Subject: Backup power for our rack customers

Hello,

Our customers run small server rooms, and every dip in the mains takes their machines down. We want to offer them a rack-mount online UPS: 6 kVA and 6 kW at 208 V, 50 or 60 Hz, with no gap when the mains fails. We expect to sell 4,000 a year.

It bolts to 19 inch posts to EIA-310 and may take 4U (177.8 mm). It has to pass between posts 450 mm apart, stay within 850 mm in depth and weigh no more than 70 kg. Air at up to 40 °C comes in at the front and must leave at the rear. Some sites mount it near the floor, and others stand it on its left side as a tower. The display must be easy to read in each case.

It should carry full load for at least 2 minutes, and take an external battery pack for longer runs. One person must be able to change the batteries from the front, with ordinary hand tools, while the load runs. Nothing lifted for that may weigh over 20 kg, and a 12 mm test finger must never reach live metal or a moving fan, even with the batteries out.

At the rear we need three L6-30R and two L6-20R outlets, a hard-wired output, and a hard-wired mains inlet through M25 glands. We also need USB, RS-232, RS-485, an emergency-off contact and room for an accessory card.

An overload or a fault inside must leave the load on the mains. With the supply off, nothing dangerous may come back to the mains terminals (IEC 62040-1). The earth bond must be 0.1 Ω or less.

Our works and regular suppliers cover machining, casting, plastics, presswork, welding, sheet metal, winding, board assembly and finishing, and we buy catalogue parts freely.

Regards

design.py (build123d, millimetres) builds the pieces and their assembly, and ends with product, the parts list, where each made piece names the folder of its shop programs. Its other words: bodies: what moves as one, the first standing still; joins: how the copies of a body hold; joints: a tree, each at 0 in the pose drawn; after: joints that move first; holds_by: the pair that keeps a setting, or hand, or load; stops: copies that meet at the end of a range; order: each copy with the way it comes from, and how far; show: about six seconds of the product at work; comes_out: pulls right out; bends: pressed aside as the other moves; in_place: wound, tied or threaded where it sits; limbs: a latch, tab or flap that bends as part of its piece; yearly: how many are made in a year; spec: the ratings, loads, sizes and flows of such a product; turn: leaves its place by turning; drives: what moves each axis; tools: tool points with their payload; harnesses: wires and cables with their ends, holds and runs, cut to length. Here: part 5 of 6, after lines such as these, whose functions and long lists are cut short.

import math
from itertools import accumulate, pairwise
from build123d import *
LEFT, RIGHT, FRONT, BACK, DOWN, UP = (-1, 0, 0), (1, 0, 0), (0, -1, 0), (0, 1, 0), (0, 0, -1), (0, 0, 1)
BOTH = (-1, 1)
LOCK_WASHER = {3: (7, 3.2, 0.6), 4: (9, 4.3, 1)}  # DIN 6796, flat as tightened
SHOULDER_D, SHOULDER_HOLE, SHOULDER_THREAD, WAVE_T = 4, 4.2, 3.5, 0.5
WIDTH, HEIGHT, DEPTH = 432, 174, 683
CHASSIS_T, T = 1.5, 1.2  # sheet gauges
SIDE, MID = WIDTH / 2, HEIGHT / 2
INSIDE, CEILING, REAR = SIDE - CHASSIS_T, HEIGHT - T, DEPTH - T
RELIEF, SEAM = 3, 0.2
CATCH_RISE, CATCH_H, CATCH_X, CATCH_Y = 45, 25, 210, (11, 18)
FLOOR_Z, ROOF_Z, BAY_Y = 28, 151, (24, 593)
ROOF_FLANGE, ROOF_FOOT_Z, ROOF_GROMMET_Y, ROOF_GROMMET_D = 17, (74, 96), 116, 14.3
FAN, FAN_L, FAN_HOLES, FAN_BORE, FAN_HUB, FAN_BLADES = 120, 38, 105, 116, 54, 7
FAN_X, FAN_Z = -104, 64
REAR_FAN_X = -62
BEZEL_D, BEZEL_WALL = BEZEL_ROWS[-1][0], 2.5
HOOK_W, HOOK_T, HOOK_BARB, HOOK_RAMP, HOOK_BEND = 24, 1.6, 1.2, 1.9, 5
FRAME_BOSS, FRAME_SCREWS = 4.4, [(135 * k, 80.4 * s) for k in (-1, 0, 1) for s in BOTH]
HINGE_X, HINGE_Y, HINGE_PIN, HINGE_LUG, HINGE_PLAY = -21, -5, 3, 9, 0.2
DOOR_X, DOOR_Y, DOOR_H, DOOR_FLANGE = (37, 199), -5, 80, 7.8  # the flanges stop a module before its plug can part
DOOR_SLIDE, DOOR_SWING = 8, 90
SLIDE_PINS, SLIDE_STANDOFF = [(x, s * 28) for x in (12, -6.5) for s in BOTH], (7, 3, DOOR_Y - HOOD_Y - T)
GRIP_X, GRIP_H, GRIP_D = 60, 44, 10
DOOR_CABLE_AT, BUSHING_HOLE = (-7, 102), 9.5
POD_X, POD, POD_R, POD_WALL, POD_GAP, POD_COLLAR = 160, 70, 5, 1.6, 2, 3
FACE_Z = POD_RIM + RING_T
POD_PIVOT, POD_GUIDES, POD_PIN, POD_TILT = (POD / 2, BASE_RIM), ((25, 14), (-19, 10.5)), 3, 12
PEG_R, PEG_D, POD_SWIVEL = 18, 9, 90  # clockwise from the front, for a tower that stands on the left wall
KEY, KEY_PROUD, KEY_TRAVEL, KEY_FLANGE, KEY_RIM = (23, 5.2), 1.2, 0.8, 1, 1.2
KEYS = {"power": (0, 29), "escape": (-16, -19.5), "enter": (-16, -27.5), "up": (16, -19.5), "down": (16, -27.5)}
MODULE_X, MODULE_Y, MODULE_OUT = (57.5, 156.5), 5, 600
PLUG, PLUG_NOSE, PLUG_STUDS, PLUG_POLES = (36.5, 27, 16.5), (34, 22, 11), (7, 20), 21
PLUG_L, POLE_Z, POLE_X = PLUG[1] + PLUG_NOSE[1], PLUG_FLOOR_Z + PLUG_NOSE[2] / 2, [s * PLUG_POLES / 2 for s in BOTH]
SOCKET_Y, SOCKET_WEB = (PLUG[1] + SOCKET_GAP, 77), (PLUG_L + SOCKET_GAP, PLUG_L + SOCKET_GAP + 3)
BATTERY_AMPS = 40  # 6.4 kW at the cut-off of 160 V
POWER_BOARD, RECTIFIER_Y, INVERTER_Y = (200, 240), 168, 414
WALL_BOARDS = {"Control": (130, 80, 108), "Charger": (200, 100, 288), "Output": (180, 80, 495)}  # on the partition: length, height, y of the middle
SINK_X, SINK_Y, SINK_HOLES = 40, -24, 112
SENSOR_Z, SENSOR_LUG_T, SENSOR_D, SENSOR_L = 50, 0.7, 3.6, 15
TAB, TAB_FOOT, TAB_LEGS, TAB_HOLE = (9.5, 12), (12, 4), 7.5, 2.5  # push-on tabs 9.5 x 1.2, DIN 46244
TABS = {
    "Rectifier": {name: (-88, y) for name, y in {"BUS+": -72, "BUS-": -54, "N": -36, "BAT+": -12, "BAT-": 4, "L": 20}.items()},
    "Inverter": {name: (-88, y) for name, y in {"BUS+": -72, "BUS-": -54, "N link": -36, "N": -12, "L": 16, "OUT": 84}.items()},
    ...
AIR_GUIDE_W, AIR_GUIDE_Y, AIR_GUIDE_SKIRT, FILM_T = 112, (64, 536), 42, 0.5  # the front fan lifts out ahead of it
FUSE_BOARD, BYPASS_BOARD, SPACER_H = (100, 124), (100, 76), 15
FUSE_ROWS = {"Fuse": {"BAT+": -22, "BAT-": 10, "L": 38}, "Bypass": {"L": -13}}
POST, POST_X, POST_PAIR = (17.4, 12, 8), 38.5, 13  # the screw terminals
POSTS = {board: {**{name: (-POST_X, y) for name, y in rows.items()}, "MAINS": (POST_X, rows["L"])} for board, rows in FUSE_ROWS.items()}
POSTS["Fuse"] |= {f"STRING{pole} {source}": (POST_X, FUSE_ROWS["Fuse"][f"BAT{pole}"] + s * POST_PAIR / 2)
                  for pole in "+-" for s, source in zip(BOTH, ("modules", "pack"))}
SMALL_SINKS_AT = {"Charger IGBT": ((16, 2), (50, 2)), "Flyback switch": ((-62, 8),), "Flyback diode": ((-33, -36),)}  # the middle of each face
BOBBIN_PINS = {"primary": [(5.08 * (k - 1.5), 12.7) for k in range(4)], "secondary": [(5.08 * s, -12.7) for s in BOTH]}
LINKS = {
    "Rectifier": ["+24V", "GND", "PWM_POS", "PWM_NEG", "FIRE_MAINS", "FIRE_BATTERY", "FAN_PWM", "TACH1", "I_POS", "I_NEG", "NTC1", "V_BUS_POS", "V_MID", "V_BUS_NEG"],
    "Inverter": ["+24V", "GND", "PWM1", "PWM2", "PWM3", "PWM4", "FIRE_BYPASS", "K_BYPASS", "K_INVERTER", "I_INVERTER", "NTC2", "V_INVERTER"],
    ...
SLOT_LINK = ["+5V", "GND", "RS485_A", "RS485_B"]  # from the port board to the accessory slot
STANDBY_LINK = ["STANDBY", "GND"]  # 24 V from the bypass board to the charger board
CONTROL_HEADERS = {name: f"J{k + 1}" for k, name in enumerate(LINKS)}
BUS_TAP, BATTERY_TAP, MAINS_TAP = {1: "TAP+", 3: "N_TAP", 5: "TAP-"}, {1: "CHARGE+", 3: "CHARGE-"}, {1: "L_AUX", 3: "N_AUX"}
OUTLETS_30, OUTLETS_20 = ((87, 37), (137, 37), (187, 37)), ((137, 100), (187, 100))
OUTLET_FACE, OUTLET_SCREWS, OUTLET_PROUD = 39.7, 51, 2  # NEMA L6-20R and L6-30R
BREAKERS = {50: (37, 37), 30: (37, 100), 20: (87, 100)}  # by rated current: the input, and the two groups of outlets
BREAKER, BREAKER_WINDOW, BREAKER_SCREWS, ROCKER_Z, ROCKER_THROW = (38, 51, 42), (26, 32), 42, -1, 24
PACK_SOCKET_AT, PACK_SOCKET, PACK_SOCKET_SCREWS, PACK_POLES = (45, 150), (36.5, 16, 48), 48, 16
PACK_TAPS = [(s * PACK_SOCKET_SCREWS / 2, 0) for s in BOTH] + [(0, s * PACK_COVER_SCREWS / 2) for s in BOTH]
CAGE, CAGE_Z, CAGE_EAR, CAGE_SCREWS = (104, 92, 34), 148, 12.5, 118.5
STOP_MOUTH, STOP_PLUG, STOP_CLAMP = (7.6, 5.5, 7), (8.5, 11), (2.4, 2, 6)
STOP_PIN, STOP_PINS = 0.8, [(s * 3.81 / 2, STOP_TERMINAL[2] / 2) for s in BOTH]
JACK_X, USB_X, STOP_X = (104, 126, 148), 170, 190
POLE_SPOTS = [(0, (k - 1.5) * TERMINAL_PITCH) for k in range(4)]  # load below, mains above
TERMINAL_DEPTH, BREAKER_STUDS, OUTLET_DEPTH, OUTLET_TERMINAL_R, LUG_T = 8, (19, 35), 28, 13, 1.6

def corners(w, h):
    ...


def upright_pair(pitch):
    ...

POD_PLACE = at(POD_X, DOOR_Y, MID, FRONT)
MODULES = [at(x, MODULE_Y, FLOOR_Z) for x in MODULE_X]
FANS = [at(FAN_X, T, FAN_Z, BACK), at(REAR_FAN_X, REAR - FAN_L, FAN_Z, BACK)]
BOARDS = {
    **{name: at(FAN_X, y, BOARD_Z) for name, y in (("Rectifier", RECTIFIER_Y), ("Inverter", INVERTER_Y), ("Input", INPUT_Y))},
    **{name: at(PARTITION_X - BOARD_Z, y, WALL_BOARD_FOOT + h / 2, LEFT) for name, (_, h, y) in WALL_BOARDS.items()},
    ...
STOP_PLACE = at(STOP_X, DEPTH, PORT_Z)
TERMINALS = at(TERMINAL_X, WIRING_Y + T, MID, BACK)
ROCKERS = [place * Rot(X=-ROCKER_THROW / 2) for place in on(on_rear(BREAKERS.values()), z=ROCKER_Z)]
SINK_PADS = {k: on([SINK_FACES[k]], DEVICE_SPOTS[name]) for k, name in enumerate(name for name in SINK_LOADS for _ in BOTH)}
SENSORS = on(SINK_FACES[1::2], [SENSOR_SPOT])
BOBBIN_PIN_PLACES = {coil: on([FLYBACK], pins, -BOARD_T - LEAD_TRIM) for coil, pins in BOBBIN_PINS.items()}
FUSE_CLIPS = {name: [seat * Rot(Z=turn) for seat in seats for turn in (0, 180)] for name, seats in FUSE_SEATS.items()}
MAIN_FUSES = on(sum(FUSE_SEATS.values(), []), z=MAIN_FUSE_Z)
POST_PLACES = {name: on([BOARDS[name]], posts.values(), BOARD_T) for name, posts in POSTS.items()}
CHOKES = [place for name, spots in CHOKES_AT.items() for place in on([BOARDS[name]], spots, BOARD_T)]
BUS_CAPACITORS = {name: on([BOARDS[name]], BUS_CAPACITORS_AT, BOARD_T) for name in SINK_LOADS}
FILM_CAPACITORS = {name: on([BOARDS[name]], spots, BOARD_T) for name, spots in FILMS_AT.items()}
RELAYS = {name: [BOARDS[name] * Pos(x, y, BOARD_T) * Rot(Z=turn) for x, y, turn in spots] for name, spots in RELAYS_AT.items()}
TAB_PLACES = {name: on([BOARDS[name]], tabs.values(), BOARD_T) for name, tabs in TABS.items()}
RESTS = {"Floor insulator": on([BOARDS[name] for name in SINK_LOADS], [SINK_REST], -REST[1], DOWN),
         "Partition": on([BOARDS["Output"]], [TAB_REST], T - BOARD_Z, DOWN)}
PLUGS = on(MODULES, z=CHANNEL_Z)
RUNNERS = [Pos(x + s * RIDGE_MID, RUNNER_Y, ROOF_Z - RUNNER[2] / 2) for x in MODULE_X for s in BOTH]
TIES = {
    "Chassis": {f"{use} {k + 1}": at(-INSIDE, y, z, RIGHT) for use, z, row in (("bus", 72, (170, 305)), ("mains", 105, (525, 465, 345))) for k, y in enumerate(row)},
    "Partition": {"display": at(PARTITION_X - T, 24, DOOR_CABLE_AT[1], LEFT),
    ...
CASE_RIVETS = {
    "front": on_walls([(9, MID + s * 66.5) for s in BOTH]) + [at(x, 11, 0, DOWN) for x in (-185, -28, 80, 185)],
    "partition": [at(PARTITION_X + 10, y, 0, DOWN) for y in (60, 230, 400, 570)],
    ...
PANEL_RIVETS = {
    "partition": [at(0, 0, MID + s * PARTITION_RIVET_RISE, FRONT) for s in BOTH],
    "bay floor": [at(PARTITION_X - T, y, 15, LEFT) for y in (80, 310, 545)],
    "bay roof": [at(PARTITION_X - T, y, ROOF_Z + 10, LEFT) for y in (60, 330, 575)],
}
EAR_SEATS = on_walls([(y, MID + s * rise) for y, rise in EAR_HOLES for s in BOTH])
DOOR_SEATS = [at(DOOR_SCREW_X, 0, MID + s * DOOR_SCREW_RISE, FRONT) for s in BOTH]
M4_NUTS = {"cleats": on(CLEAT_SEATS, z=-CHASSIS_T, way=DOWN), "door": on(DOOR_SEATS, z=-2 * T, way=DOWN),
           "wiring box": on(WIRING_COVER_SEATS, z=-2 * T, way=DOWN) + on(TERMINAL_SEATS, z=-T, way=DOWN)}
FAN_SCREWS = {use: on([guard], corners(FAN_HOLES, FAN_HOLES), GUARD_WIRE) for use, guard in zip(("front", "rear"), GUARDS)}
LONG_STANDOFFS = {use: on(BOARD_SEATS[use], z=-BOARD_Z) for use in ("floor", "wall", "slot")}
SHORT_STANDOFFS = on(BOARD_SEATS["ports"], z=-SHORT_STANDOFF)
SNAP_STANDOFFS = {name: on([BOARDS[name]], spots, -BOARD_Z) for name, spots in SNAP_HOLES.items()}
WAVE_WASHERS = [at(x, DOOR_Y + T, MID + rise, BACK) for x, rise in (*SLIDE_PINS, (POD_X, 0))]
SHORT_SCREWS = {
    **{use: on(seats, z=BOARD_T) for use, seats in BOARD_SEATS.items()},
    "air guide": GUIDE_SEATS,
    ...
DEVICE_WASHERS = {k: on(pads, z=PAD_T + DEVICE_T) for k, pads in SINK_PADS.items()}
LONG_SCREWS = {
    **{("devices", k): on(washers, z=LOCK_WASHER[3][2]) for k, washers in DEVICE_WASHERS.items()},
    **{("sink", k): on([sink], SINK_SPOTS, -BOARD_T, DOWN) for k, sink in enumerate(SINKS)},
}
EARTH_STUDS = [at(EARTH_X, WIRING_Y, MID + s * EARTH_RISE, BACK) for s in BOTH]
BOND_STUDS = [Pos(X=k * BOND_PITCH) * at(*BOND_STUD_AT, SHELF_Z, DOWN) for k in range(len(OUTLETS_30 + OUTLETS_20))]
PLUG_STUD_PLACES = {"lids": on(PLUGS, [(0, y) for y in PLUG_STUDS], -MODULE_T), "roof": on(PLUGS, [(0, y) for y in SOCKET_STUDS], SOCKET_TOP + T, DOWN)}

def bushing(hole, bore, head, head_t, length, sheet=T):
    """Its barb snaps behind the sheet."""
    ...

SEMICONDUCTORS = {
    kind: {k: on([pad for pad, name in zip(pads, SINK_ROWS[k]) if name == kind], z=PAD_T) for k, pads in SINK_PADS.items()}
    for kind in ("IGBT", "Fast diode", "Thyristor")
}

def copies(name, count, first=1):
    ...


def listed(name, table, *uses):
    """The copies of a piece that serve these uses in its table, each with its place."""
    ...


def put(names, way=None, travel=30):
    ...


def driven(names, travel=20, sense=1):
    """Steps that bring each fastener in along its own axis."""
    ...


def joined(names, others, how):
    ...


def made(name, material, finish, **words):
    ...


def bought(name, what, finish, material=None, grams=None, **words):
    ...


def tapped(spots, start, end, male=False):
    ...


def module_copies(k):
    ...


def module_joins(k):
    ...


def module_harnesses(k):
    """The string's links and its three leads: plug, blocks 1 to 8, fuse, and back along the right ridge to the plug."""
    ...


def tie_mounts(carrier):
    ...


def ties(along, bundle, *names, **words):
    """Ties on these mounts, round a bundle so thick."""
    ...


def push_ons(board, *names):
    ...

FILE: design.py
def post_lugs(board, out, *names):
    """Ring lugs DIN 46234 4-10 under the screws of a board's terminals."""
    posts = dict(zip(POSTS[board], listed("Screw terminal", POST_PLACES, board).items()))
    return {f"{board} {name}": {"on": posts[name][0], "by": "ring M4", "mm2": 10, "at": (posts[name][1] * Pos(Z=POST[2])).position, "out": out, "row": UP}
            for name in names}


def header(board, ref):
    return {"board": f"{board} board-1", "ref": ref}


def poles(piece, by, out, pins, **words):
    """An end whose wires go to these points."""
    return {"on": piece, "by": by, "at": sum(pins.values(), Vector()) / len(pins), "out": out, "pins": pins, **words}


def terminal_lugs(spots):
    return poles("Terminal block-1", "ring M5", RIGHT, {net: (TERMINALS * Pos(*spot, -TERMINAL_DEPTH)).position for net, spot in zip("NL", spots)}, row=FRONT)


def breaker_lugs(amps, rise, out, nets="NL"):
    """The supply comes to the upper studs, and leaves by the lower."""
    (x, z), (across, apart) = BREAKERS[amps], BREAKER_STUDS
    studs = {net: Vector(x + s * across / 2, REAR - BREAKER[2], z + rise * apart / 2) for net, s in zip("NL", BOTH) if net in nets}
    return poles(f"Breaker {amps} A-1", "ring M5", out, studs, row=FRONT)


def outlet_screws(amps, k, nets):
    x, z = {30: OUTLETS_30, 20: OUTLETS_20}[amps][k]
    angles = {"PE": 0, "N": -120, "L": 120}
    screws = {net: Vector(x, REAR - OUTLET_DEPTH - 3, z) + Vector(0, 0, OUTLET_TERMINAL_R).rotate(Axis.Y, angles[net]) for net in nets}
    return poles(f"Outlet {amps} A-{k + 1}", "screw", FRONT, screws, mm2=12)


def heavy(net, a, b, gauge, amps):
    colour = {"L": "black", "N": "white", "PE": "green-yellow", "OUT": "black", "BUS+": "red", "BUS-": "blue", "BAT+": "red", "BAT-": "black"}
    return [net, *(end if "." in end else f"{end}.1" for end in (a, b)), f"AWG{gauge} silicone {colour.get(net.split()[0], 'orange')}", amps]


def harness(name, after, ends, runs, wires, holds=None):
    return {"name": name, "after": after, "ends": ends, "holds": holds or {}, "runs": runs, "wires": wires}


def rear_harnesses():
    """What is wired on the rear panel before it goes on the case."""
    after, loop = "Fan guard-2", 76

    def group(amps, count, gauge, way):
        ends = {"breaker": breaker_lugs(amps, -1, -UP_LEFT), **{f"outlet {k + 1}": outlet_screws(amps, k, "NL") for k in range(count)}}
        runs = [["breaker", *way, "outlet 1"], *[[a, loop, b] for a, b in pairwise(list(ends)[1:])]]
        wires = [heavy(f"{net} {amps} A", f"{a}.{net}", f"{b}.{net}", gauge, min(amps, OUTPUT_AMPS)) for a, b in pairwise(ends) for net in "NL"]
        return harness(f"{amps} A outlets", after, ends, runs, wires)

    def earth(n, amps, k, way):
        ends = {"stud": poles("Port shelf-1", "ring M5", FRONT, {"PE": (BOND_STUDS[n] * Pos(Z=T)).position}, row=DOWN), "outlet": outlet_screws(amps, k, ["PE"])}
        return harness(f"Earth of {amps} A outlet {k + 1}", after, ends, [["stud", *way, "outlet"]], [heavy("PE", "stud.PE", "outlet.PE", 10, 0)])

    earths = ((30, 0, [135, (108, 604, 90)]), (20, 0, [92, (133, 598, 126)]), (30, 1, [130, (150, 604, 90)]),  # stud by stud
              (30, 2, [135, (172, 604, 90)]), (20, 1, [92, (186, 598, 126)]))
    return [
        harness("Mains inlet", after, {"terminals": terminal_lugs(POLE_SPOTS[2:]), "breaker": breaker_lugs(50, 1, UP_LEFT)},
                [["terminals", 87, "inlet", 148, (-10, 628, 90), "breaker"]],
                [heavy(f"{net} mains", f"terminals.{net}", f"breaker.{net}", 8, INPUT_AMPS) for net in "NL"], ties(RIGHT, 12.5, "inlet")),
        group(30, len(OUTLETS_30), 10, [95, (72, 616, 56)]),
        group(20, len(OUTLETS_20), 12, [74, (122, 620, 80)]),
        *[earth(n, *outlet) for n, outlet in enumerate(earths)],
    ]


def power_harnesses():
    after = FUSES_IN
    groups = ((30, 1, 10), (20, 2, 10))

    def link(net, way):
        """It is bolted to the breaker on the loose rear panel, and pushed on its tab in the case."""
        (tab,) = push_ons("Input", f"{net}_IN").values()
        ends = {"breaker": breaker_lugs(50, -1, UP_LEFT, net), "tab": {**tab, "after": "@rear panel"}}
        return harness(f"Breaker link {net}", "Fan guard-2", ends, [["breaker", *way, "tab"]], [heavy(f"{net} switched", f"breaker.{net}", "tab", 8, INPUT_AMPS)])

    def tap(name, source, load, nets, way, **tapes):
        """A thin feed, taped to the air guide."""
        holds = {name: {"by": "tape", "on": "Air guide-1", "at": spot, "along": along} for name, (spot, along) in tapes.items()}
        wires = [[net, f"source.{pin}", f"load.{pin}", f"AWG20 600 V {colour}", 1.5] for (pin, net), colour in zip(nets.items(), ("red", "white", "blue"))]
        return harness(name, after, {"source": header(source, "J3"), "load": header(*load)}, [["source", *way, "load"]], wires, holds)

    return [
        link("N", [105, (0, 624, 46), (-13, 605, 66)]),
        link("L", [148, (20, 620, 44), (-2, 604, 76), (-15, 587, 76)]),
        harness("Bus link", "@rear panel", {**push_ons("Rectifier", "BUS+", "BUS-", "N"), **push_ons("Inverter", "BUS+", "BUS-", "N link")},
                [["Rectifier BUS+", 100, "bus 1"], ["Rectifier BUS-", 80, "bus 1"], ["Rectifier N", 64, "bus 1"], ["bus 1", 136, "bus 2"],
                 ["bus 2", 64, "Inverter BUS+"], ["bus 2", 80, "Inverter BUS-"], ["bus 2", 100, "Inverter N link"]],
                [*[heavy(net, f"Rectifier {net}", f"Inverter {net}", 10, BUS_AMPS) for net in ("BUS+", "BUS-")], heavy("N", "Rectifier N", "Inverter N link", 8, INPUT_AMPS)],
                ties(BACK, 11.8, "bus 1", "bus 2")),
        harness("Converter mains", after,
                {**push_ons("Input", "L rectifier", "L bypass", "N", "N load"), **push_ons("Inverter", "N", "OUT"), **post_lugs("Fuse", BACK, "MAINS"),
                 **post_lugs("Bypass", FRONT, "MAINS"), **push_ons("Output", "OUT", "N")},
                [["Input L rectifier", 110, "mains 1"], ["Input L bypass", 105, "mains 1"], ["Input N", 105, "mains 1"], ["Input N load", 95, "mains 1"],
                 ["mains 1", 60.5, "mains 2", 121, "mains 3", 96, "mains 4", 82, "mains 5", 77, "Fuse MAINS"],
                 ["Inverter OUT", 95, "mains 2"], ["mains 4", 91, "Bypass MAINS"], ["mains 2", 110, "Inverter N"],
                 ["mains 2", 138, (-180, 420, 120), "inverter", 80, "Output OUT"], ["inverter", 79, "Output N"]],
                [heavy("L", "Input L rectifier", "Fuse MAINS", 8, INPUT_AMPS), heavy("L", "Input L bypass", "Bypass MAINS", 8, OUTPUT_AMPS),
                 heavy("N", "Input N", "Inverter N", 8, INPUT_AMPS), heavy("N", "Input N load", "Output N", 8, OUTPUT_AMPS),
                 heavy("OUT", "Inverter OUT", "Output OUT", 8, OUTPUT_AMPS)],
                {**ties(FRONT, 15, "mains 1", "mains 2"), **ties(FRONT, 12.5, "mains 3"), **ties(FRONT, 6.3, "mains 5"), **ties(RIGHT, 12.5, "mains 4", "inverter")}),
        harness("Fused bypass", after, {**post_lugs("Bypass", LEFT, "L"), **push_ons("Inverter", "L")}, [["Bypass L", 158, (-186, 372, 112), "Inverter L"]],
                [heavy("L bypass", "Bypass L", "Inverter L", 8, OUTPUT_AMPS)]),
        harness("Load terminals", after, {**push_ons("Output", "LOAD", "N_LOAD"), "terminals": terminal_lugs(POLE_SPOTS[:2])},
                [["Output LOAD", 82, "load"], ["Output N_LOAD", 89, "load"], ["load", 148, (-146, 550, 116), (-148, 598, 82), "terminals"]],
                [heavy("L load", "Output LOAD", "terminals.L", 8, OUTPUT_AMPS), heavy("N load", "Output N_LOAD", "terminals.N", 8, OUTPUT_AMPS)],
                ties(LEFT, 12.5, "load")),
        harness("Outlet feeds", after,
                {**push_ons("Output", "GROUP1", "GROUP2", "N_LOAD 1", "N_LOAD 2"), **{f"breaker {amps} A": breaker_lugs(amps, 1, UP_LEFT) for amps, *_ in groups}},
                [["Output GROUP1", 148, (-58, 530, 119), (-60, 590, 119), "groups"], ["Output GROUP2", 80, (-50, 580, 120), "groups"],
                 ["Output N_LOAD 1", 60, (-44, 588, 124), "groups"], ["Output N_LOAD 2", 58, (-44, 590, 114), "groups"],
                 ["groups", 68, "breaker 30 A"], ["groups", 120, (45, 612, 130), "breaker 20 A"]],
                [heavy(f"{net} group {n}", f"Output {tab}{n}", f"breaker {amps} A.{net}", gauge, min(amps, OUTPUT_AMPS))
                 for amps, n, gauge in groups for net, tab in (("L", "GROUP"), ("N", "N_LOAD "))], ties(RIGHT, 12.9, "groups")),
        tap("Bus tap", "Inverter", ("Charger", "J2"), BUS_TAP, [110, (-85, 294, 56), (-52, 290, 60), "skirt", 50], skirt=((FAN_X + AIR_GUIDE_W / 2 + 2.7, 291, 90), UP)),
        tap("Battery tap", "Fuse", ("Charger", "J3"), BATTERY_TAP, [110, (-90, 204, 156), (-45, 202, 150)]),
        *[harness(f"Fused {net}", after, {**post_lugs("Fuse", LEFT, net), **push_ons("Rectifier", net)},
                  [[f"Fuse {net}", 132, (-186, RECTIFIER_Y + (SINK_Y + y + TABS["Rectifier"][net][1]) / 2, 112), f"Rectifier {net}"]],
                  [heavy(net, f"Fuse {net}", f"Rectifier {net}", 8, INPUT_AMPS if net == "L" else BATTERY_AMPS)]) for net, y in FUSE_ROWS["Fuse"].items()],
        tap("Mains tap", "Input", ("Bypass", "J2"), MAINS_TAP, [115, (-120, 548, 62), (-164, 542, 76), "rear", 91, "front", 125, (-164, 395, 110), (-156, 378, 158)],
            **{name: ((FAN_X - AIR_GUIDE_W / 2 - 2.7, y, 82), FRONT) for name, y in (("rear", 520), ("front", 430))}),
        harness("Standby supply", after, {"source": header("Bypass", "J1"), "load": header("Charger", "J4")}, [["source", 110, (-42, 376, 140), (-40, 372, 95), "load"]],
                [[net, f"source.{k + 1}", f"load.{k + 1}", f"AWG22 600 V {colour}", 0.9] for k, (net, colour) in enumerate(zip(STANDBY_LINK, ("red", "black")))]),
    ]


def battery_harnesses():
    """The two modules in series, and the pack socket beside them, to the fuse board."""
    after, nets = FUSES_IN, ("BAT-", "BAT+")

    def pole(k, s):
        return {"on": f"Socket blade-{2 * k + 1 + (s > 0)}", "by": "spade 9.5", "mm2": 10, "amps": 50, "out": BACK, "row": UP,
                "at": (PLUGS[k] * Pos(s * PLUG_POLES / 2, SOCKET_WEB[1] + 1.5 + TAB[1] / 2, POLE_Z)).position}

    def bushing(k, s):
        return MODULE_X[k] + s * PLUG_POLES / 2, ROOF_GROMMET_Y, ROOF_Z

    x, z = PACK_SOCKET_AT
    pack = poles("Pack socket-1", "lead", FRONT, {net: Vector(x + s * PACK_POLES / 2, DEPTH - PACK_SOCKET[2], z) for net, s in zip(nets, BOTH)})
    lugs = post_lugs("Fuse", RIGHT, *[name for name in POSTS["Fuse"] if "STRING" in name])
    return [
        harness("Module link", after, {"left": pole(0, 1), "right": pole(1, -1)}, [["left", 105, bushing(0, 1), "link", 105, bushing(1, -1), "right"]],
                [heavy("Middle", "left", "right", 8, BATTERY_AMPS)], ties(RIGHT, 6.3, "link")),
        harness("Battery feed", after, {"left": pole(0, -1), "right": pole(1, 1), "pack": pack, **lugs},
                [["left", 114, bushing(0, -1), (52, 154, 160), "battery"], ["right", 142, bushing(1, 1), (150, 170, 159), "plus", 84, "battery"],
                 ["pack", 68, "pack 1", 110.5, "pack 2", 110.5, "pack 3", 110.5, "pack 4", 94, "battery"],
                 *[["battery", length, lug] for length, lug in zip((104, 96, 88, 86), lugs)]],
                [heavy(net, a, f"Fuse STRING{net[-1]} {source}", 8, BATTERY_AMPS) for net, side in zip(nets, SIDES) for a, source in ((side, "modules"), (f"pack.{net}", "pack"))],
                {**ties(LEFT, 15, "battery"), **ties(LEFT, 6.3, "plus"), **ties(FRONT, 12.5, "pack 1", "pack 2", "pack 3", "pack 4")}),
    ]


def signal_harnesses():
    colours = ("white", "yellow", "green", "blue", "brown", "violet", "grey", "orange")

    def ends(*boards):
        return {name: end for board in boards for name, end in ((f"to {board}", header("Control", CONTROL_HEADERS[board])), (board, header(board, "J1")))}

    def core(board, k, net, size):
        if net[0] == "+" or net == "GND":
            return f"{size or 'AWG24'} {'black' if net == 'GND' else 'red'}", SUPPLY_AMPS[board]
        return f"{size or 'AWG26'} {colours[k % len(colours)]}", 0.1

    def wires(*boards, size=None):
        return [[net, f"to {board}.{k + 1}", f"{board}.{k + 1}", *core(board, k, net, size)] for board in boards for k, net in enumerate(LINKS[board])]

    def fan(which, n, board, after, spot, out, way):
        lead = {"on": f"Fan frame-{n}", "by": "lead", "at": (FANS[n - 1] * Pos(*spot)).position, "out": out}
        cores = (("GND", "black", 0.75), ("FAN_24V", "red", 0.75), (f"TACH{n}", "yellow", 0.01), ("FAN_PWM", "blue", 0.01))
        return harness(f"{which} fan lead", after, {"fan": lead, "board": header(board, "J2")}, [["fan", *way, "board"]],
                       [[net, f"fan.{k + 1}", f"board.{k + 1}", f"AWG24 {colour}", amps] for k, (net, colour, amps) in enumerate(cores)])

    def sensor(k, board, way):
        lead = {"on": f"Sink sensor-{k + 1}", "by": "lead", "at": (SENSORS[k] * Pos(-SENSOR_L, 0, SENSOR_D / 2)).position, "out": FRONT}
        return harness(f"{board} sink sensor", f"@{board.lower()}", {"sensor": lead, "board": header(board, "J4")}, [["sensor", *way, "board"]],
                       [[net, f"sensor.{n + 1}", f"board.{n + 1}", "AWG26 PTFE black", 0.001] for n, net in enumerate((f"NTC{k + 1}", "GND"))])

    loom, display = ("Inverter", "Input", "Output", "Charger"), ends("Display")
    display["to Display"].update(after="Hinge clip-1", fitted_in_place=True)
    clamps = {end: {"on": "Stop plug-1", "by": "screw", "at": (STOP_PLACE * Pos(x, STOP_PLUG[0], z)).position, "out": BACK} for end, (x, z) in zip("ab", STOP_PINS)}
    return [
        harness("Rectifier signals", "@output filter", ends("Rectifier"), [["to Rectifier", 75, (-27, 94, 62), "Rectifier"]], wires("Rectifier")),
        harness("Signal loom", "@rear panel", ends(*loom),
                [["to Charger", 100, (-30, 156, 120), "fork"], ["to Input", 70, (-29, 168, 105), "fork"], ["to Output", 40, "fork"], ["to Inverter", 60, (-25, 145, 68), "fork"],
                 ["fork", 38, "signals 1", 45.5, "signals 2", 146, "signals 3", 146, "signals 4", 135, (-38, 575, 58), (-38, 614, 50), "Input"],
                 ["signals 2", 52, (-24, 268, 62), "Charger"], ["signals 3", 58, "Inverter"], ["signals 3", 80, (-24, 442, 63), "Output"]],
                wires(*loom), {"fork": {"at": (-22, 178, 64), "along": Vector(1, 2, -1).normalized()},
                               **ties(BACK, 7.8, "signals 1", "signals 2"), **ties(BACK, 6.6, "signals 3"), **ties(BACK, 3.6, "signals 4")}),
        harness("Port signals", "@rear panel", ends("Port"),
                [["to Port", 80, (-25, 101, 152), "ports 1"], ["ports 6", 48, "Port"],
                 {"via": ["ports 1", 100.5, "ports 2", 106, "ports 3", 141, "ports 4", 141, "ports 5", 138, "ports 6"], "cover": "grey sleeve"}],
                wires("Port"), {**ties(RIGHT, 5.4, "ports 1", "ports 2"), **ties(BACK, 5.4, "ports 3", "ports 4", "ports 5", "ports 6")}),
        harness("Slot signals", "Fan guard-2", {"ports": header("Port", "J7"), "slot": header("Slot", "J1")},
                [["ports", 135, (80, 604, 146), (20, 602, 144), "tape", 50, (-22, 580, 146), "slot"]],
                [[net, f"ports.{k + 1}", f"slot.{k + 1}", *core("Slot", k, net, None)] for k, net in enumerate(SLOT_LINK)],
                {"tape": {"by": "tape", "on": "Card cage-1", "at": (REAR_FAN_X + CAGE[0] / 2 + 1.6, 596, CAGE_Z - 3), "along": FRONT}}),
        harness("Display cable", "Display housing-1", display,
                [["Display", 165, (POD_X - 4, DOOR_Y - 11, MID - 10), (POD_X - PEG_R, DOOR_Y - 3, MID), (POD_X - PEG_R, DOOR_Y + 2, MID), (110, 0, 108), "door",
                  125, (32, -1, 80), (6, -2.3, 96), (DOOR_CABLE_AT[0], 2, DOOR_CABLE_AT[1]), "display", 45, (-22, 42, 106), "to Display"]],
                wires("Display", size="AWG28 silicone"),
                {**ties(LEFT, 2.3, "door", after=SWIVEL_SCREW), **ties(BACK, 2.3, "display", after="Hinge clip-1")}),
        fan("Front", 1, "Rectifier", "@output filter", (-52, -34, FAN_L), BACK, [50, (-60, 50, 42)]),
        fan("Rear", 2, "Input", "@rear panel", (52, -34, 0), FRONT, [65, (-98, 626, 44)]),
        sensor(0, "Rectifier", [90, (-40, 122, 54)]),
        sensor(1, "Inverter", [80, (-40, 356, 52)]),
        harness("Stop link", "Stop plug-1", clamps, [["a", 36, *[(STOP_PLACE * Pos(2.5 * x, 20, z)).position for x, z in STOP_PINS], "b"]],
                [["EPO_LOOP>GND", "a.1", "b.1", "AWG24 silicone black", 0.01]]),
    ]


def sink_devices(*sinks):
    return [name for kind, table in SEMICONDUCTORS.items() for name in listed(kind, table, *sinks)]


def power_stage_steps(name, board, sinks, chokes, parts):
    """Sinks and chokes are built aside, then go on their board with the other large parts."""
    aside, steps = [], [put(board)]
    for k in sinks:
        out = (LEFT, RIGHT)[k % 2]
        aside.append({"group": f"sink {k + 1}", "steps": [
            put(SINK_COPIES[k]), put(listed("Sink pad", SINK_PADS, k), out), put(sink_devices(k), out),
            put(listed("Lock washer M3", DEVICE_WASHERS, k), out), *driven(listed("Screw M3x12", LONG_SCREWS, ("devices", k))),
            *k % 2 * [put(f"Sink sensor-{k // 2 + 1}", out)], *m3(("sensor", k))]})
        steps += [put(f"@sink {k + 1}", UP, 120), *driven(listed("Screw M3x12", LONG_SCREWS, ("sink", k)))]
    for n in chokes:
        other = n + len(CHOKES)
        aside.append({"group": f"choke {n}", "steps": [put(f"Choke core-{n}"), {"put": [f"Choke winding-{n}"], "in_place": "wound"}]})
        steps += [put(f"Choke dish-{n}", UP, 120), put(f"@choke {n}", UP, 120), put(f"Choke dish-{other}", UP, 120), put(f"Washer M5-{n}", UP, 120),
                  put(f"Choke bolt-{n}", UP, 120), put(f"Washer M5-{other}", DOWN), put(f"Nut M5-{n}", DOWN)]
    return [*aside, {"group": name, "steps": [*steps, put(parts, UP, 120)]}]


def charger_steps():
    """The transformer and the chokes are wound, and each small sink takes its semiconductor, before they go on the board."""
    def wound(name):
        return {"put": [name], "in_place": "wound"}

    sinks = {f"small sink {k + 1}": [put(f"Small sink-{k + 1}"), put(device, DOWN), *m3(("small device", k))] for k, device in enumerate(SMALL_DEVICES)}
    aside = {
        "flyback": [put("Flyback bobbin-1"), put(listed("Bobbin pin", BOBBIN_PIN_PLACES, *BOBBIN_PINS), RIGHT), *map(wound, FLYBACK_LAYERS[1:]),
                    put("Flyback core-1", DOWN), put("Flyback core-2", UP)],
        **{f"buck choke {n}": [put(f"Buck core-{n}"), wound(f"Buck winding-{n}")] for n in (1, 2)}, **sinks,
    }
    return [*[{"group": name, "steps": steps} for name, steps in aside.items()],
            {"group": "charger", "steps": [put("Charger board-1"), *[put(f"@{name}", LEFT, 40) for name in aside], *m3("small sinks")]}]


def m3(*uses):
    return driven(listed("Screw M3x6", SHORT_SCREWS, *uses))


def case_rivets(*uses):
    return listed("Case rivet", CASE_RIVETS, *uses)


def panel_rivets(*uses):
    return listed("Panel rivet", PANEL_RIVETS, *uses)


def with_fans(moves):
    times = accumulate(seconds for _, seconds in moves)
    return [{"move": {**move, "front fan": round(720 * time), "rear fan": round(720 * time)}, "seconds": seconds} for (move, seconds), time in zip(moves, times)]


def board_parts(use):
    """The large parts that stand on a board."""
    tables = {"Bus capacitor": BUS_CAPACITORS, "Film capacitor": FILM_CAPACITORS, "Power relay": RELAYS, "Board tab": TAB_PLACES}
    return [name for piece, table in tables.items() for name in listed(piece, table, use)]


PAINT, CHARCOAL, BLACK, BROWN, ZINC, DARK = "#29292b paint", "#2e2e30 plastic", "black plastic", "#7a4a26 plastic", "zinc steel", "blackened steel"
STEEL, GALVANISED, PLASTIC = "steel DC01", "galvanised steel DX51D", "PC-ABS V0"
FAN_NAME = "axial fan 120 x 120 x 38, 24 V 18 W, 4000 rpm, brushless motor on ball bearings, with tachometer"
PORT_COPIES = [*copies("Data jack", len(JACK_X)), "USB socket-1", "Stop terminal-1"]
SIDES = ("left", "right")
SLIDE_POSTS = copies("Slide standoff", len(SLIDE_PINS))
*SLIDE_WASHERS, SWIVEL_WASHER = copies("Wave washer", len(WAVE_WASHERS))
*SLIDE_SCREWS, SWIVEL_SCREW = copies("Shoulder screw", len(WAVE_WASHERS))
SINK_COPIES = copies("Boost sink", 2) + copies("Heat sink", 2)
SMALL_DEVICES = [name for kind, spots in SMALL_SINKS_AT.items() for name in copies(kind, len(spots))]
FLYBACK_LAYERS = [f"Flyback {name}-1" for name in ("bobbin", "primary", "barrier", "secondary")]
FUSE_FITTINGS = {board: [*listed("Fuse clip", FUSE_CLIPS, board), *listed("Screw terminal", POST_PLACES, board)] for board in FUSE_ROWS}
BOND_COPIES = copies("Earth stud", len(BOND_STUDS), len(EARTH_STUDS) + 1)
FUSES_IN = "Main fuse-1"  # the step after which the converter is wired
PAST_STANDOFFS = [[0, 0, 12], [-4, 0, 0], [0, 0, 170]]  # the way out of the floor, clear of the snap standoffs
UP_LEFT = Vector(LEFT).rotate(Axis.Y, 35)  # the breakers' lugs lie aslant, to pass the next stud
INPUT_AMPS, BUS_AMPS, OUTPUT_AMPS = 33, 18, 28.8
SUPPLY_AMPS = {"Rectifier": 0.9, "Inverter": 0.3, "Input": 0.9, "Output": 0.15, "Charger": 1.3, "Port": 0.4, "Slot": 0.3, "Display": 0.15}  # in each supply wire of a signal cable
BEZEL_OFF, SCREW_OUT = MODULE_OUT + 50, 360 * 12
HOOKS = {f"bezel hook {k + 1}": spot for k, spot in enumerate(corners(2, 2 * CATCH_RISE))}
UNSCREWED = {"bezel.slide": BEZEL_OFF, "lower door screw": SCREW_OUT, "upper door screw": SCREW_OUT}
UNLATCHED = {**UNSCREWED, "door slide": DOOR_SLIDE}

product = {
    "name": "Rack-mount online UPS, 6 kVA, 208 V, 4U",
    "yearly": 4000,
    "pieces": {
        **made("Chassis", STEEL, PAINT), **made("Front panel", STEEL, PAINT), **made("Rear panel", STEEL, PAINT), **made("Top cover", STEEL, PAINT),
        **made("Left ear", STEEL, PAINT), **made("Right ear", STEEL, PAINT), **made("Rail cleat", STEEL, ZINC),
        **made("Rating label", "polyester film", "white plastic"), **made("Serial label", "polyester film", "white plastic"),
        **made("Partition", GALVANISED, ZINC), **made("Bay floor", GALVANISED, ZINC), **made("Bay bearer", GALVANISED, ZINC), **made("Bay roof", GALVANISED, ZINC),
        **made("Bay runner", GALVANISED, ZINC),
        **made("Bezel", PLASTIC, CHARCOAL), **made("Mesh", STEEL, "#8c8e8e paint"), **made("Dust filter", "foam", "#050505 plastic"),
        **made("Filter frame", PLASTIC, BLACK),
        **made("Hinge bracket", STEEL, PAINT), **made("Hinge cover", STEEL, PAINT), **made("Hinge pin", "cold-heading steel C10C", DARK),

        **made("Door", STEEL, PAINT), **made("Door grip", STEEL, PAINT),
        **made("Display base", PLASTIC, BLACK), **made("Display housing", PLASTIC, BLACK), **made("Light ring", "PC", "#2f9e3c plastic"),
        **made("Display front", PLASTIC, "#414143 plastic"), **made("Display window", "PC", "clear"),
        **made("Key", PLASTIC, "#4c4c4e plastic"), **made("Key mat", "silicone", "dark grey plastic"),
        **made("Battery tray", GALVANISED, ZINC), **made("Battery lid", GALVANISED, ZINC), **made("Battery back", GALVANISED, ZINC),
        **made("Battery front", STEEL, PAINT), **made("Battery handle", STEEL, PAINT),
        **made("Battery plug", "PC V0", BROWN), **made("Plug floor", "PC V0", BROWN), **made("Plug contact", "phosphor bronze", "silver", flexible=True),
        **made("Battery socket", "PC V0", BROWN), **made("Socket blade", "copper ETP", "silver"), **made("Fuse holder", "PBT-GF30 V0", BLACK),
        **made("End pad", "foam", BLACK), **made("Back pad", "foam", BLACK), **made("Top pad", "foam", BLACK), **made("Lid insulator", "PC V0", BLACK),
        **{name: piece for board in BOARDS for name, piece in made(f"{board} board", "FR4", "#1d6b3a plastic").items()},
        **made("Board tab", "brass C260", "tin"), **made("Heat sink", "aluminium 6063-T6", "aluminium"), **made("Boost sink", "aluminium 6063-T6", "aluminium"),
        **made("Sink pad", "ceramic Al2O3", "white plastic"),
        **made("Choke core", "powder core iron", BLACK),  # the powder is an iron-silicon alloy
        **made("Choke winding", "copper winding", "copper"), **made("Choke dish", "PBT-GF30 V0", BLACK),
        **made("Filter core", "ceramic ferrite MnZn", BLACK), **made("Filter winding", "copper winding", "copper"), **made("Filter header", "PBT-GF30 V0", BLACK),
        **made("Buck core", "powder core iron", BLACK),  # the powder is sendust, an iron-silicon-aluminium alloy
        **made("Buck winding", "copper winding", "copper"), **made("Small sink", "aluminium 6063-T6", "aluminium"),
        **made("Flyback core", "ceramic ferrite MnZn", "dark grey plastic"), **made("Flyback bobbin", "PBT-GF30 V0", BLACK),
        **made("Flyback primary", "copper winding", "copper"), **made("Flyback barrier", "insulation winding", "#d9b92c plastic"),
        **made("Flyback secondary", "copper winding", "copper"),
        **made("Fuse clip", "phosphor bronze", "tin", flexible=True), **made("Screw terminal", "brass C260", "tin"),
        **made("Air guide", "PC V0", "clear"), **made("Floor insulator", "PC V0", BLACK),
        **made("Wiring box", STEEL, PAINT), **made("Wiring cover", STEEL, PAINT), **made("Card cage", STEEL, PAINT), **made("Slot cover", STEEL, PAINT),
        **made("Port shelf", STEEL, PAINT), **made("Pack cover", STEEL, PAINT),

        **bought("Battery block", "sealed lead-acid battery 12 V 5.5 Ah, high rate, 90 x 70 x 101, tabs 6.3", BLACK, "ABS", 1850),
        **bought("Module fuse", "ceramic cartridge fuse 10 x 32, 80 A 250 V DC, with caps for welded leads", "white plastic", "ceramic steatite", 9),
        **bought("Strain relief", "strain-relief bushing for a 9.5 hole and 5.5 wire", BLACK, "PA6"),
        **bought("Door bushing", "snap bushing for a 9.5 hole", BLACK, "PA6"),
        **bought("Roof bushing", "snap bushing for a 14.3 hole", BLACK, "PA6"),
        **bought("Edge strip", "grommet edging for sheet 1.0 to 1.6, cut to length", "white plastic", "PA6"),
        **bought("Tie mount", "self-adhesive cable tie mount 19 x 19", "white plastic", "PA6"),
        **bought("Blanking plug", "blanking plug for an M25 gland hole", BLACK, "PA6"),
        **bought("LCD", "graphic LCD 128 x 64 with backlight, 3.3 V 0.3 W", "#15171a plastic", "glass", 14),
        **bought("Fan frame", FAN_NAME, BLACK, "PBT-GF30 V0", 230), **bought("Fan rotor", FAN_NAME, BLACK, "PBT-GF30 V0", 110),
        **bought("Fan bush", FAN_NAME, "brass", "brass", 2), **bought("Fan guard", "wire finger guard 120", "black paint", "steel"),
        **bought("IGBT", "IGBT 650 V 75 A with diode, TO-247, loss 25 W (boost stage on battery 35 W)", BLACK, "epoxy moulding compound", 6),
        **bought("Fast diode", "fast diode 600 V 60 A, TO-247, loss 12 W", BLACK, "epoxy moulding compound", 6),
        **bought("Thyristor", "thyristor 1200 V 50 A, TO-247, loss 17 W (on battery 44 W)", BLACK, "epoxy moulding compound", 6),
        **bought("Charger IGBT", "IGBT 600 V 7 A, TO-220 insulated, loss 2 W", BLACK, "epoxy moulding compound", 2),
        **bought("Flyback switch", "off-line switcher TOP204YAI 700 V, TO-220, loss 2 W", BLACK, "epoxy moulding compound", 2),
        **bought("Flyback diode", "Schottky diode 150 V 10 A, TO-220 insulated, loss 2 W", BLACK, "epoxy moulding compound", 2),
        **bought("Sink sensor", "NTC thermistor 10k in a ring lug M3, insulated for 1.5 kV, with leads", "tin", "brass", 1),
        **bought("Main fuse", "cartridge fuse 14x51, 50 A, 690 V AC and 440 V DC, fast", "white plastic", "ceramic steatite", 21),
        **bought("Bobbin pin", "knurled solder pin 1 x 10", "tin", "phosphor bronze"),
        **bought("Bus capacitor", "electrolytic capacitor 1000 uF 450 V 105 C, 40 x 55, snap-in, ripple 8 A at 60 C", "#1c2540 plastic", "aluminium", 95),
        **bought("Film capacitor", "film capacitor 10 uF 305 V AC, X2, 42 x 28 x 37", "#c9a92c plastic", "PBT-GF30 V0", 50),
        **bought("Power relay", "power relay 50 A 277 V, coil 24 V 1.2 W, 32 x 27 x 28", BLACK, "PBT-GF30 V0", 38),
        **bought("Terminal block", "feed-through terminal block, 4 poles, 65 A 600 V, M5 studs", BLACK, "PA6-GF30 V0", 120),
        **{name: piece for amps in (20, 30) for name, piece in bought(
            f"Outlet {amps} A", f"locking receptacle NEMA L6-{amps}R, {amps} A 250 V, panel mounting, back-wired for two wires a pole", BLACK, "PA6 V0", 95,
            threads=tapped(upright_pair(OUTLET_SCREWS), -T, -T - 4)).items()},
        **{name: piece for amps in BREAKERS for name, piece in {
            **bought(f"Breaker {amps} A", f"rocker circuit breaker switch, 2 poles, {amps} A 250 V, 5 kA", BLACK, "PBT-GF30 V0", 130,
                     threads=tapped(upright_pair(BREAKER_SCREWS), -T, -8)),
            **bought(f"Rocker {amps} A", f"rocker circuit breaker switch, 2 poles, {amps} A 250 V, 5 kA", "white plastic", "PBT-GF30 V0", 5)}.items()},
        **bought("Pack socket", "flat battery connector 50 A 600 V, 2 poles, finger-safe and keyed, with panel flange", BROWN, "PC V0", 45,
                 threads=tapped(PACK_TAPS, -T, -T - 4)),
        **bought("Data jack", "RJ45 socket, screened, right-angle", "nickel", "brass", 5),
        **bought("USB socket", "USB-B socket, right-angle", "nickel", "brass", 4),
        **bought("Stop terminal", "pluggable terminal header 3.81, 2 poles", "green plastic", "PA6 V0", 2),
        **bought("Stop plug", "pluggable screw terminal plug 3.81, 2 poles", "green plastic", "PA6 V0", 2),

        **bought("Case rivet", "countersunk blind rivet 3.2 x 7, steel", DARK, "steel", set=True),
        **bought("Panel rivet", "countersunk blind rivet 3.2 x 6, steel", DARK, "steel", set=True),
        **bought("Module rivet", "countersunk blind rivet 3.2 x 6, steel", ZINC, "steel", set=True),
        **bought("Front rivet", "countersunk semi-tubular rivet 3.2 x 4, steel", ZINC, "steel", set=True),
        **bought("Cover screw", "undercut countersunk screw M3x6, head 5, cross recess", DARK, "steel", threads=tapped([(0, 0)], -1, -6, True)),
        **bought("Shoulder screw", "low-head shoulder screw M3, shoulder 4 x 1.7, with locking patch", ZINC, "steel",
                 threads=tapped([(0, 0)], -T - WAVE_T, -T - WAVE_T - SHOULDER_THREAD, True)),
        **bought("Screw M3x6", "ISO7045 M3x6", ZINC), **bought("Screw M3x12", "ISO7045 M3x12", ZINC), **bought("Screw M4x8", "ISO7045 M4x8", ZINC),
        **bought("Door screw", "ISO7045 M4x8", DARK), **bought("Ear screw", "ISO7045 M5x8", DARK), **bought("Choke bolt", "ISO7045 M5x50", ZINC),
        **bought("Fan screw", "TAPPING 4.8x13", DARK), **bought("Display screw", "TAPPING 2.2x9.5", ZINC), **bought("Frame screw", "TAPPING 2.2x9.5", DARK),
        **bought("Clinch nut M4", "CLINCH M4", ZINC), **bought("Clinch nut M5", "CLINCH M5", ZINC),
        **bought("Long standoff", "STANDOFF M3x10", ZINC), **bought("Short standoff", "STANDOFF M3x6", ZINC),
        **bought("Snap standoff", "self-clinching snap-top standoff, 10 high, for a 4 mm hole in a 1.6 board", ZINC, "steel"),
        **bought("Board spacer", "hexagon spacer M3 x 15, male and female", "nickel", "brass", threads=tapped([(0, 0)], 0, -6, True) + tapped([(0, 0)], SPACER_H, SPACER_H - 6)),
        **bought("Slide standoff", "weld standoff M3, 7 x 3.8", PAINT, "steel", threads=tapped([(0, 0)], SLIDE_STANDOFF[2], 0)),
        **bought("Plug stud", "STUD M3x12", ZINC), **bought("Earth stud", "STUD M5x15", ZINC),
        **bought("Plug nut", "ISO4032 M3", DARK), **bought("Nut M5", "ISO7040 M5", ZINC), **bought("Washer M5", "ISO7089 M5", ZINC),
        **{name: piece for d in LOCK_WASHER for name, piece in bought(f"Lock washer M{d}", f"conical washer DIN 6796 for M{d}", ZINC, "spring steel").items()},
        **bought("Wave washer", "wave spring washer 4.2 x 8.8 x 0.2, free height 0.9, 15 N at 0.5", DARK, "spring steel", flexible=True), **bought("Hinge clip", "DIN6799 2.3", DARK),
        **bought("Swivel insert", "INSERT M3x4", "brass"), **bought("Tilt pin", "knurled pin 3 x 6", "steel", "steel"),
        **bought("Tilt pad", "FOOT 5x1.6", "black rubber"), **bought("Board rest", "FOOT 12x8", "black rubber"),
    },
    "bodies": {
        "case": ["Chassis-1"],
        "bezel": ["Bezel-1", "Mesh-1", "Dust filter-1", "Filter frame-1", *copies("Frame screw", len(FRAME_SCREWS))],
        "lower door screw": ["Door screw-1"],
        "upper door screw": ["Door screw-2"],
        "door hinge": ["Hinge cover-1", *SLIDE_POSTS, *SLIDE_WASHERS, *SLIDE_SCREWS],
        "door": ["Door-1", "Door grip-1", *tie_mounts("Door")],
        "display base": ["Display base-1", "Swivel insert-1", SWIVEL_WASHER, SWIVEL_SCREW],
        "display": ["Display housing-1", "Display board-1", "LCD-1", "Key mat-1", "Light ring-1", "Display front-1", "Display window-1",
                    *copies("Display screw", 3), *copies("Tilt pin", 4), *copies("Tilt pad", 2)],
        **{f"{name} key": [f"Key-{k + 1}"] for k, name in enumerate(KEYS)},
        **{f"{side} battery": sum(module_copies(k).values(), []) for k, side in enumerate(SIDES)},
        "front rotor": ["Fan rotor-1", "Fan bush-1"],
        "rear rotor": ["Fan rotor-2", "Fan bush-2"],
        **{f"rocker {amps} A": [f"Rocker {amps} A-1"] for amps in BREAKERS},
    },
    "joins": [
        *joined(case_rivets("front"), "Front panel-1", "stake"), *joined(case_rivets("rear"), "Rear panel-1", "stake"),
        *joined({**case_rivets("partition"), **panel_rivets("partition")}, "Partition-1", "stake"),
        *joined({**case_rivets("bay floor"), **panel_rivets("bay floor")}, "Bay floor-1", "stake"),
        *joined({**case_rivets("bay roof"), **panel_rivets("bay roof")}, "Bay roof-1", "stake"),
        *joined([*copies("Clinch nut M5", len(EAR_SEATS)), *listed("Clinch nut M4", M4_NUTS, "cleats"), *listed("Long standoff", LONG_STANDOFFS, "floor")], "Chassis-1", "press"),
        *joined([*listed("Clinch nut M4", M4_NUTS, "door"), *listed("Long standoff", LONG_STANDOFFS, "wall"), *copies("Edge strip", 2)], "Partition-1", "press"),
        *joined(copies("Roof bushing", 4), "Bay roof-1", "snap"), *joined(listed("Plug stud", PLUG_STUD_PLACES, "roof"), "Bay roof-1", "press"),
        *[[f"Battery socket-{k // 2 + 1}", blade, "overmould"] for k, blade in enumerate(copies("Socket blade", 4))],
        *joined(copies("Short standoff", len(SHORT_STANDOFFS)), "Port shelf-1", "press"),
        *joined(listed("Snap standoff", SNAP_STANDOFFS, *WALL_BOARDS), "Partition-1", "press"),
        *[[f"{board} board-1", standoff, "snap"] for board in WALL_BOARDS for standoff in listed("Snap standoff", SNAP_STANDOFFS, board)],
        ["Bay bearer-1", "Bay floor-1", "weld"], ["Hinge bracket-1", "Front panel-1", "weld"], ["Door grip-1", "Door-1", "weld"],
        *joined(["Wiring box-1", "Port shelf-1"], "Rear panel-1", "weld"), *joined(copies("Bay runner", len(RUNNERS)), "Bay roof-1", "weld"),
        *joined([*copies("Earth stud", 2), *listed("Clinch nut M4", M4_NUTS, "wiring box")], "Wiring box-1", "press"),
        *joined(listed("Long standoff", LONG_STANDOFFS, "slot"), "Card cage-1", "press"), *joined(copies("Blanking plug", 2), "Wiring cover-1", "snap"),
        *joined(BOND_COPIES, "Port shelf-1", "press"), *[[mount, f"{carrier}-1", "glue"] for carrier in TIES for mount in tie_mounts(carrier)],
        ["Rating label-1", "Top cover-1", "glue"], ["Serial label-1", "Front panel-1", "glue"], ["Floor insulator-1", "Chassis-1", "glue"],
        *[[rest, f"{carrier}-1", "glue"] for carrier in RESTS for rest in listed("Board rest", RESTS, carrier)],
        ["Door bushing-1", "Front panel-1", "snap"], *joined(SLIDE_POSTS, "Hinge cover-1", "weld"),
        ["Hinge clip-1", "Hinge pin-1", "snap"],
        ["Stop plug-1", "Stop terminal-1", "press"],  # plugged in by hand and held by its contacts
        ["Swivel insert-1", "Display base-1", "press"],  # pressed in hot, so that the plastic flows into its knurl
        *joined(copies("Tilt pin", 4), "Display housing-1", "press"), *joined(copies("Tilt pad", 2), "Display housing-1", "glue"),
        ["Display window-1", "Display front-1", "glue"], ["LCD-1", "Display board-1", "solder"],
        *module_joins(0), *module_joins(1),
        *joined([*sink_devices(0, 1), *board_parts("Rectifier"), *copies("Choke winding", 2)], "Rectifier board-1", "solder"),
        *joined([*sink_devices(2, 3), *board_parts("Inverter"), "Choke winding-3"], "Inverter board-1", "solder"),
        *joined([*board_parts("Input"), "Filter winding-1"], "Input board-1", "solder"),
        *joined([*board_parts("Output"), "Filter winding-2"], "Output board-1", "solder"), *joined(PORT_COPIES, "Port board-1", "solder"),
        *[[f"Choke winding-{n}", f"Choke core-{n}", "glue"] for n in (1, 2, 3)],
        *[[f"Buck winding-{n}", f"Buck core-{n}", "glue"] for n in (1, 2)],
        *[[f"Filter winding-{n}", f"Filter {part}-{n}", "glue"] for n in (1, 2) for part in ("core", "header")],
        *joined([*SMALL_DEVICES, *copies("Buck winding", 2), *listed("Bobbin pin", BOBBIN_PIN_PLACES, *BOBBIN_PINS)], "Charger board-1", "solder"),
        *joined(copies("Buck winding", 2), "Charger board-1", "glue"),
        *joined(listed("Bobbin pin", BOBBIN_PIN_PLACES, *BOBBIN_PINS), "Flyback bobbin-1", "press"),
        *[[pin, f"Flyback {coil}-1", "solder"] for coil in BOBBIN_PINS for pin in listed("Bobbin pin", BOBBIN_PIN_PLACES, coil)],
        *[[outer, inner, "glue"] for inner, outer in pairwise(FLYBACK_LAYERS)], ["Flyback core-1", "Flyback core-2", "glue"],
        *joined(copies("Flyback core", 2), "Flyback bobbin-1", "glue"),
        *[[fitting, f"{board} board-1", "solder"] for board, fittings in FUSE_FITTINGS.items() for fitting in fittings],
        *[[f"Main fuse-{k // 2 + 1}", f"Fuse clip-{k + 1}", "clamp"] for k in range(2 * len(MAIN_FUSES))],
    ],
    "joints": [
        {"name": "bezel", "type": "turn-slide", "on": "case", "moves": "bezel", "at": [0, -BEZEL_D, 0], "axis": FRONT, "about": RIGHT,
         "range": {"slide": [0, BEZEL_OFF], "turn": [0, 90]}, "comes_out": True, "after": {**dict.fromkeys(HOOKS, HOOK_BEND), "bezel.slide": BEZEL_OFF},
         "holds_by": ["Bezel-1", "Chassis-1"]},
        *[{"name": f"{which} door screw", "type": "screw", "on": "case", "moves": f"{which} door screw", "at": seat.position, "axis": FRONT, "pitch": 0.7,
           "range": [0, SCREW_OUT], "comes_out": True, "after": {"bezel.slide": BEZEL_OFF}} for which, seat in zip(("lower", "upper"), DOOR_SEATS)],
        {"name": "door", "type": "hinge", "on": "case", "moves": "door hinge", "at": [HINGE_X, HINGE_Y, MID], "axis": DOWN, "range": [0, DOOR_SWING],
         "after": UNLATCHED, "holds_by": "hand"},
        {"name": "door slide", "type": "slide", "on": "door hinge", "moves": "door", "at": [GRIP_X, DOOR_Y, MID], "axis": LEFT, "range": [0, DOOR_SLIDE],
         "after": {"bezel.slide": BEZEL_OFF}, "holds_by": ["Wave washer-1", "Door-1"]},
        {"name": "display swivel", "type": "hinge", "on": "door", "moves": "display base", "at": POD_PLACE.position, "axis": BACK, "range": [0, POD_SWIVEL],
         "after": {"bezel.slide": BEZEL_OFF}, "holds_by": [SWIVEL_WASHER, "Door-1"]},
        {"name": "display tilt", "type": "hinge", "on": "display base", "moves": "display", "at": (POD_PLACE * Pos(0, *POD_PIVOT)).position, "axis": LEFT,
         "range": [0, POD_TILT], "after": {"bezel.slide": BEZEL_OFF}, "holds_by": ["Tilt pad-1", "Display base-1"]},
        *[{"name": f"{name} key", "type": "slide", "on": "display", "moves": f"{name} key", "at": (POD_PLACE * Pos(*spot, FACE_Z)).position, "axis": BACK,
           "range": [0, KEY_TRAVEL]} for name, spot in KEYS.items()],
        *[{"name": f"{side} battery", "type": "slide", "on": "case", "moves": f"{side} battery", "at": module.position, "axis": FRONT, "range": [0, MODULE_OUT],
           "comes_out": True, "after": {**UNLATCHED, "door": DOOR_SWING}} for side, module in zip(SIDES, MODULES)],
        *[{"name": f"{which} fan", "type": "hinge", "on": "case", "moves": f"{which} rotor", "at": fan.position, "axis": FRONT} for which, fan in zip(("front", "rear"), FANS)],
        *[{"name": f"breaker {amps} A", "type": "hinge", "on": "case", "moves": f"rocker {amps} A", "at": rocker.position, "axis": LEFT, "range": [0, ROCKER_THROW],
           "holds_by": [f"Rocker {amps} A-1", f"Breaker {amps} A-1"]} for amps, rocker in zip(BREAKERS, ROCKERS)],
    ],
    "stops": [
        {"joint": "door", "at": DOOR_SWING, "between": ["Hinge cover-1", "Front panel-1"]},
        {"joint": "door slide", "at": DOOR_SLIDE, "between": ["Door-1", "Hinge cover-1"]},
        {"joint": "display swivel", "at": POD_SWIVEL, "between": ["Display base-1", "Door-1"]},
        {"joint": "display tilt", "at": POD_TILT, "between": ["Tilt pin-3", "Display base-1"]},
        *[{"joint": f"{side} battery", "at": 0, "between": [f"Battery back-{k + 1}", "Bay floor-1"]} for k, side in enumerate(SIDES)],
    ],
    "limbs": [{"name": name, "of": "Bezel-1", "box": [[s * INSIDE - 4, rise - CATCH_H / 2, -CATCH_Y[1] - 2], [s * INSIDE + 4, rise + CATCH_H / 2, -0.1]],
               "at": [s * (INSIDE - SEAM - HOOK_T / 2), 0, MID + rise], "axis": [0, 0, s], "range": [0, HOOK_BEND]} for name, (s, rise) in HOOKS.items()],
    "bends": [*[["Key mat-1", key] for key in copies("Key", len(KEYS))], *map(list, zip(copies("Plug contact", 4), copies("Socket blade", 4))),
              *[[fork, f"Battery socket-{k // 2 + 1}"] for k, fork in enumerate(copies("Plug contact", 4))]],  # each fork rides over a fin to its blade
    "drives": [{"joint": f"{which} fan", "by": [f"Fan frame-{n}", f"Fan rotor-{n}"], "rated": 0.03, "peak": 0.06, "speed": 4000 * 6, "brake": False}
               for n, which in ((1, "front"), (2, "rear"))],
    "tools": [],
    # Supplies and loads:
    #   mains, 208 V 33 A: terminal block, 50 A breaker, input board (filter, backfeed relays), then through a fast 50 A fuse each to the bypass and the rectifier
    #   bus, +-360 V 18 A: precharged through PTC resistors from the mains or the battery; rectifier board to inverter board,
    #     and through three 3.15 A fuses to the charger board
    #   output, 208 V 28.8 A, wired for the 50 A of the bypass: inverter board, output board, terminal block, and the outlets behind the 30 A and 20 A breakers
    #   battery, 192 V 33 A, and 40 A at the cut-off: two 96 V modules in series through their plugs and sockets, and the pack socket, to the fuse board;
    #     from there through two 50 A fuses to the rectifier board, and two of 3.15 A to the charger board.
    #     An overload opens the 50 A fuses, which lie in clips; the 80 A fuse inside each module opens only on a short circuit ahead of them.
    #     Its thyristors go out when the boost stage stops, because the bus stands higher; the plugs are the service break
    #   standby, 24 V 0.9 A: from the mains through two 2 A fuses and the isolated supply on the bypass board; it starts the unit and holds the bypass
    #   auxiliary, 24 V 2.5 A: from the charger's output and the battery, through a switch that the power key closes and the control board holds or drops;
    #     it feeds both fans by their own fuses and leads, relay coils, and the control, port, slot and display boards
    #   emergency off: a dry contact in place of the link on the stop plug, read by the control board, which opens every relay
    #     and stops the gates, those of the inverter's outer IGBTs before the inner ones; a reset of the processor stops the gates likewise
    #   temperatures: a thermistor on the right sink of each power board, by its own leads, and one on the control board for the air and the battery
    #   earth: supply and load on the two studs in the wiring box; each outlet on a stud of its own; rivets and bare screw seats bond the panels;
    #     the large sinks, the low-voltage ground and the ports' shells are bonded through screws of their boards
    "harnesses": [*rear_harnesses(), *power_harnesses(), *battery_harnesses(), *signal_harnesses(), *module_harnesses(0), *module_harnesses(1)],
    "order": [
        {"group": "front panel", "steps": [
            put("Front panel-1"), put("Hinge bracket-1", BACK), put(["Door bushing-1", "Serial label-1"], FRONT),
            put(["Fan frame-1", "Fan rotor-1", "Fan bush-1"], BACK), put("Fan guard-1", FRONT), *driven(listed("Fan screw", FAN_SCREWS, "front"))]},
        {"group": "bay floor", "steps": [put("Bay floor-1"), put("Bay bearer-1", DOWN)]},
        *[{"group": f"socket {k + 1}", "steps": [put(copies("Socket blade", 2, 2 * k + 1)), put(f"Battery socket-{k + 1}", FRONT, 60)]} for k in range(2)],
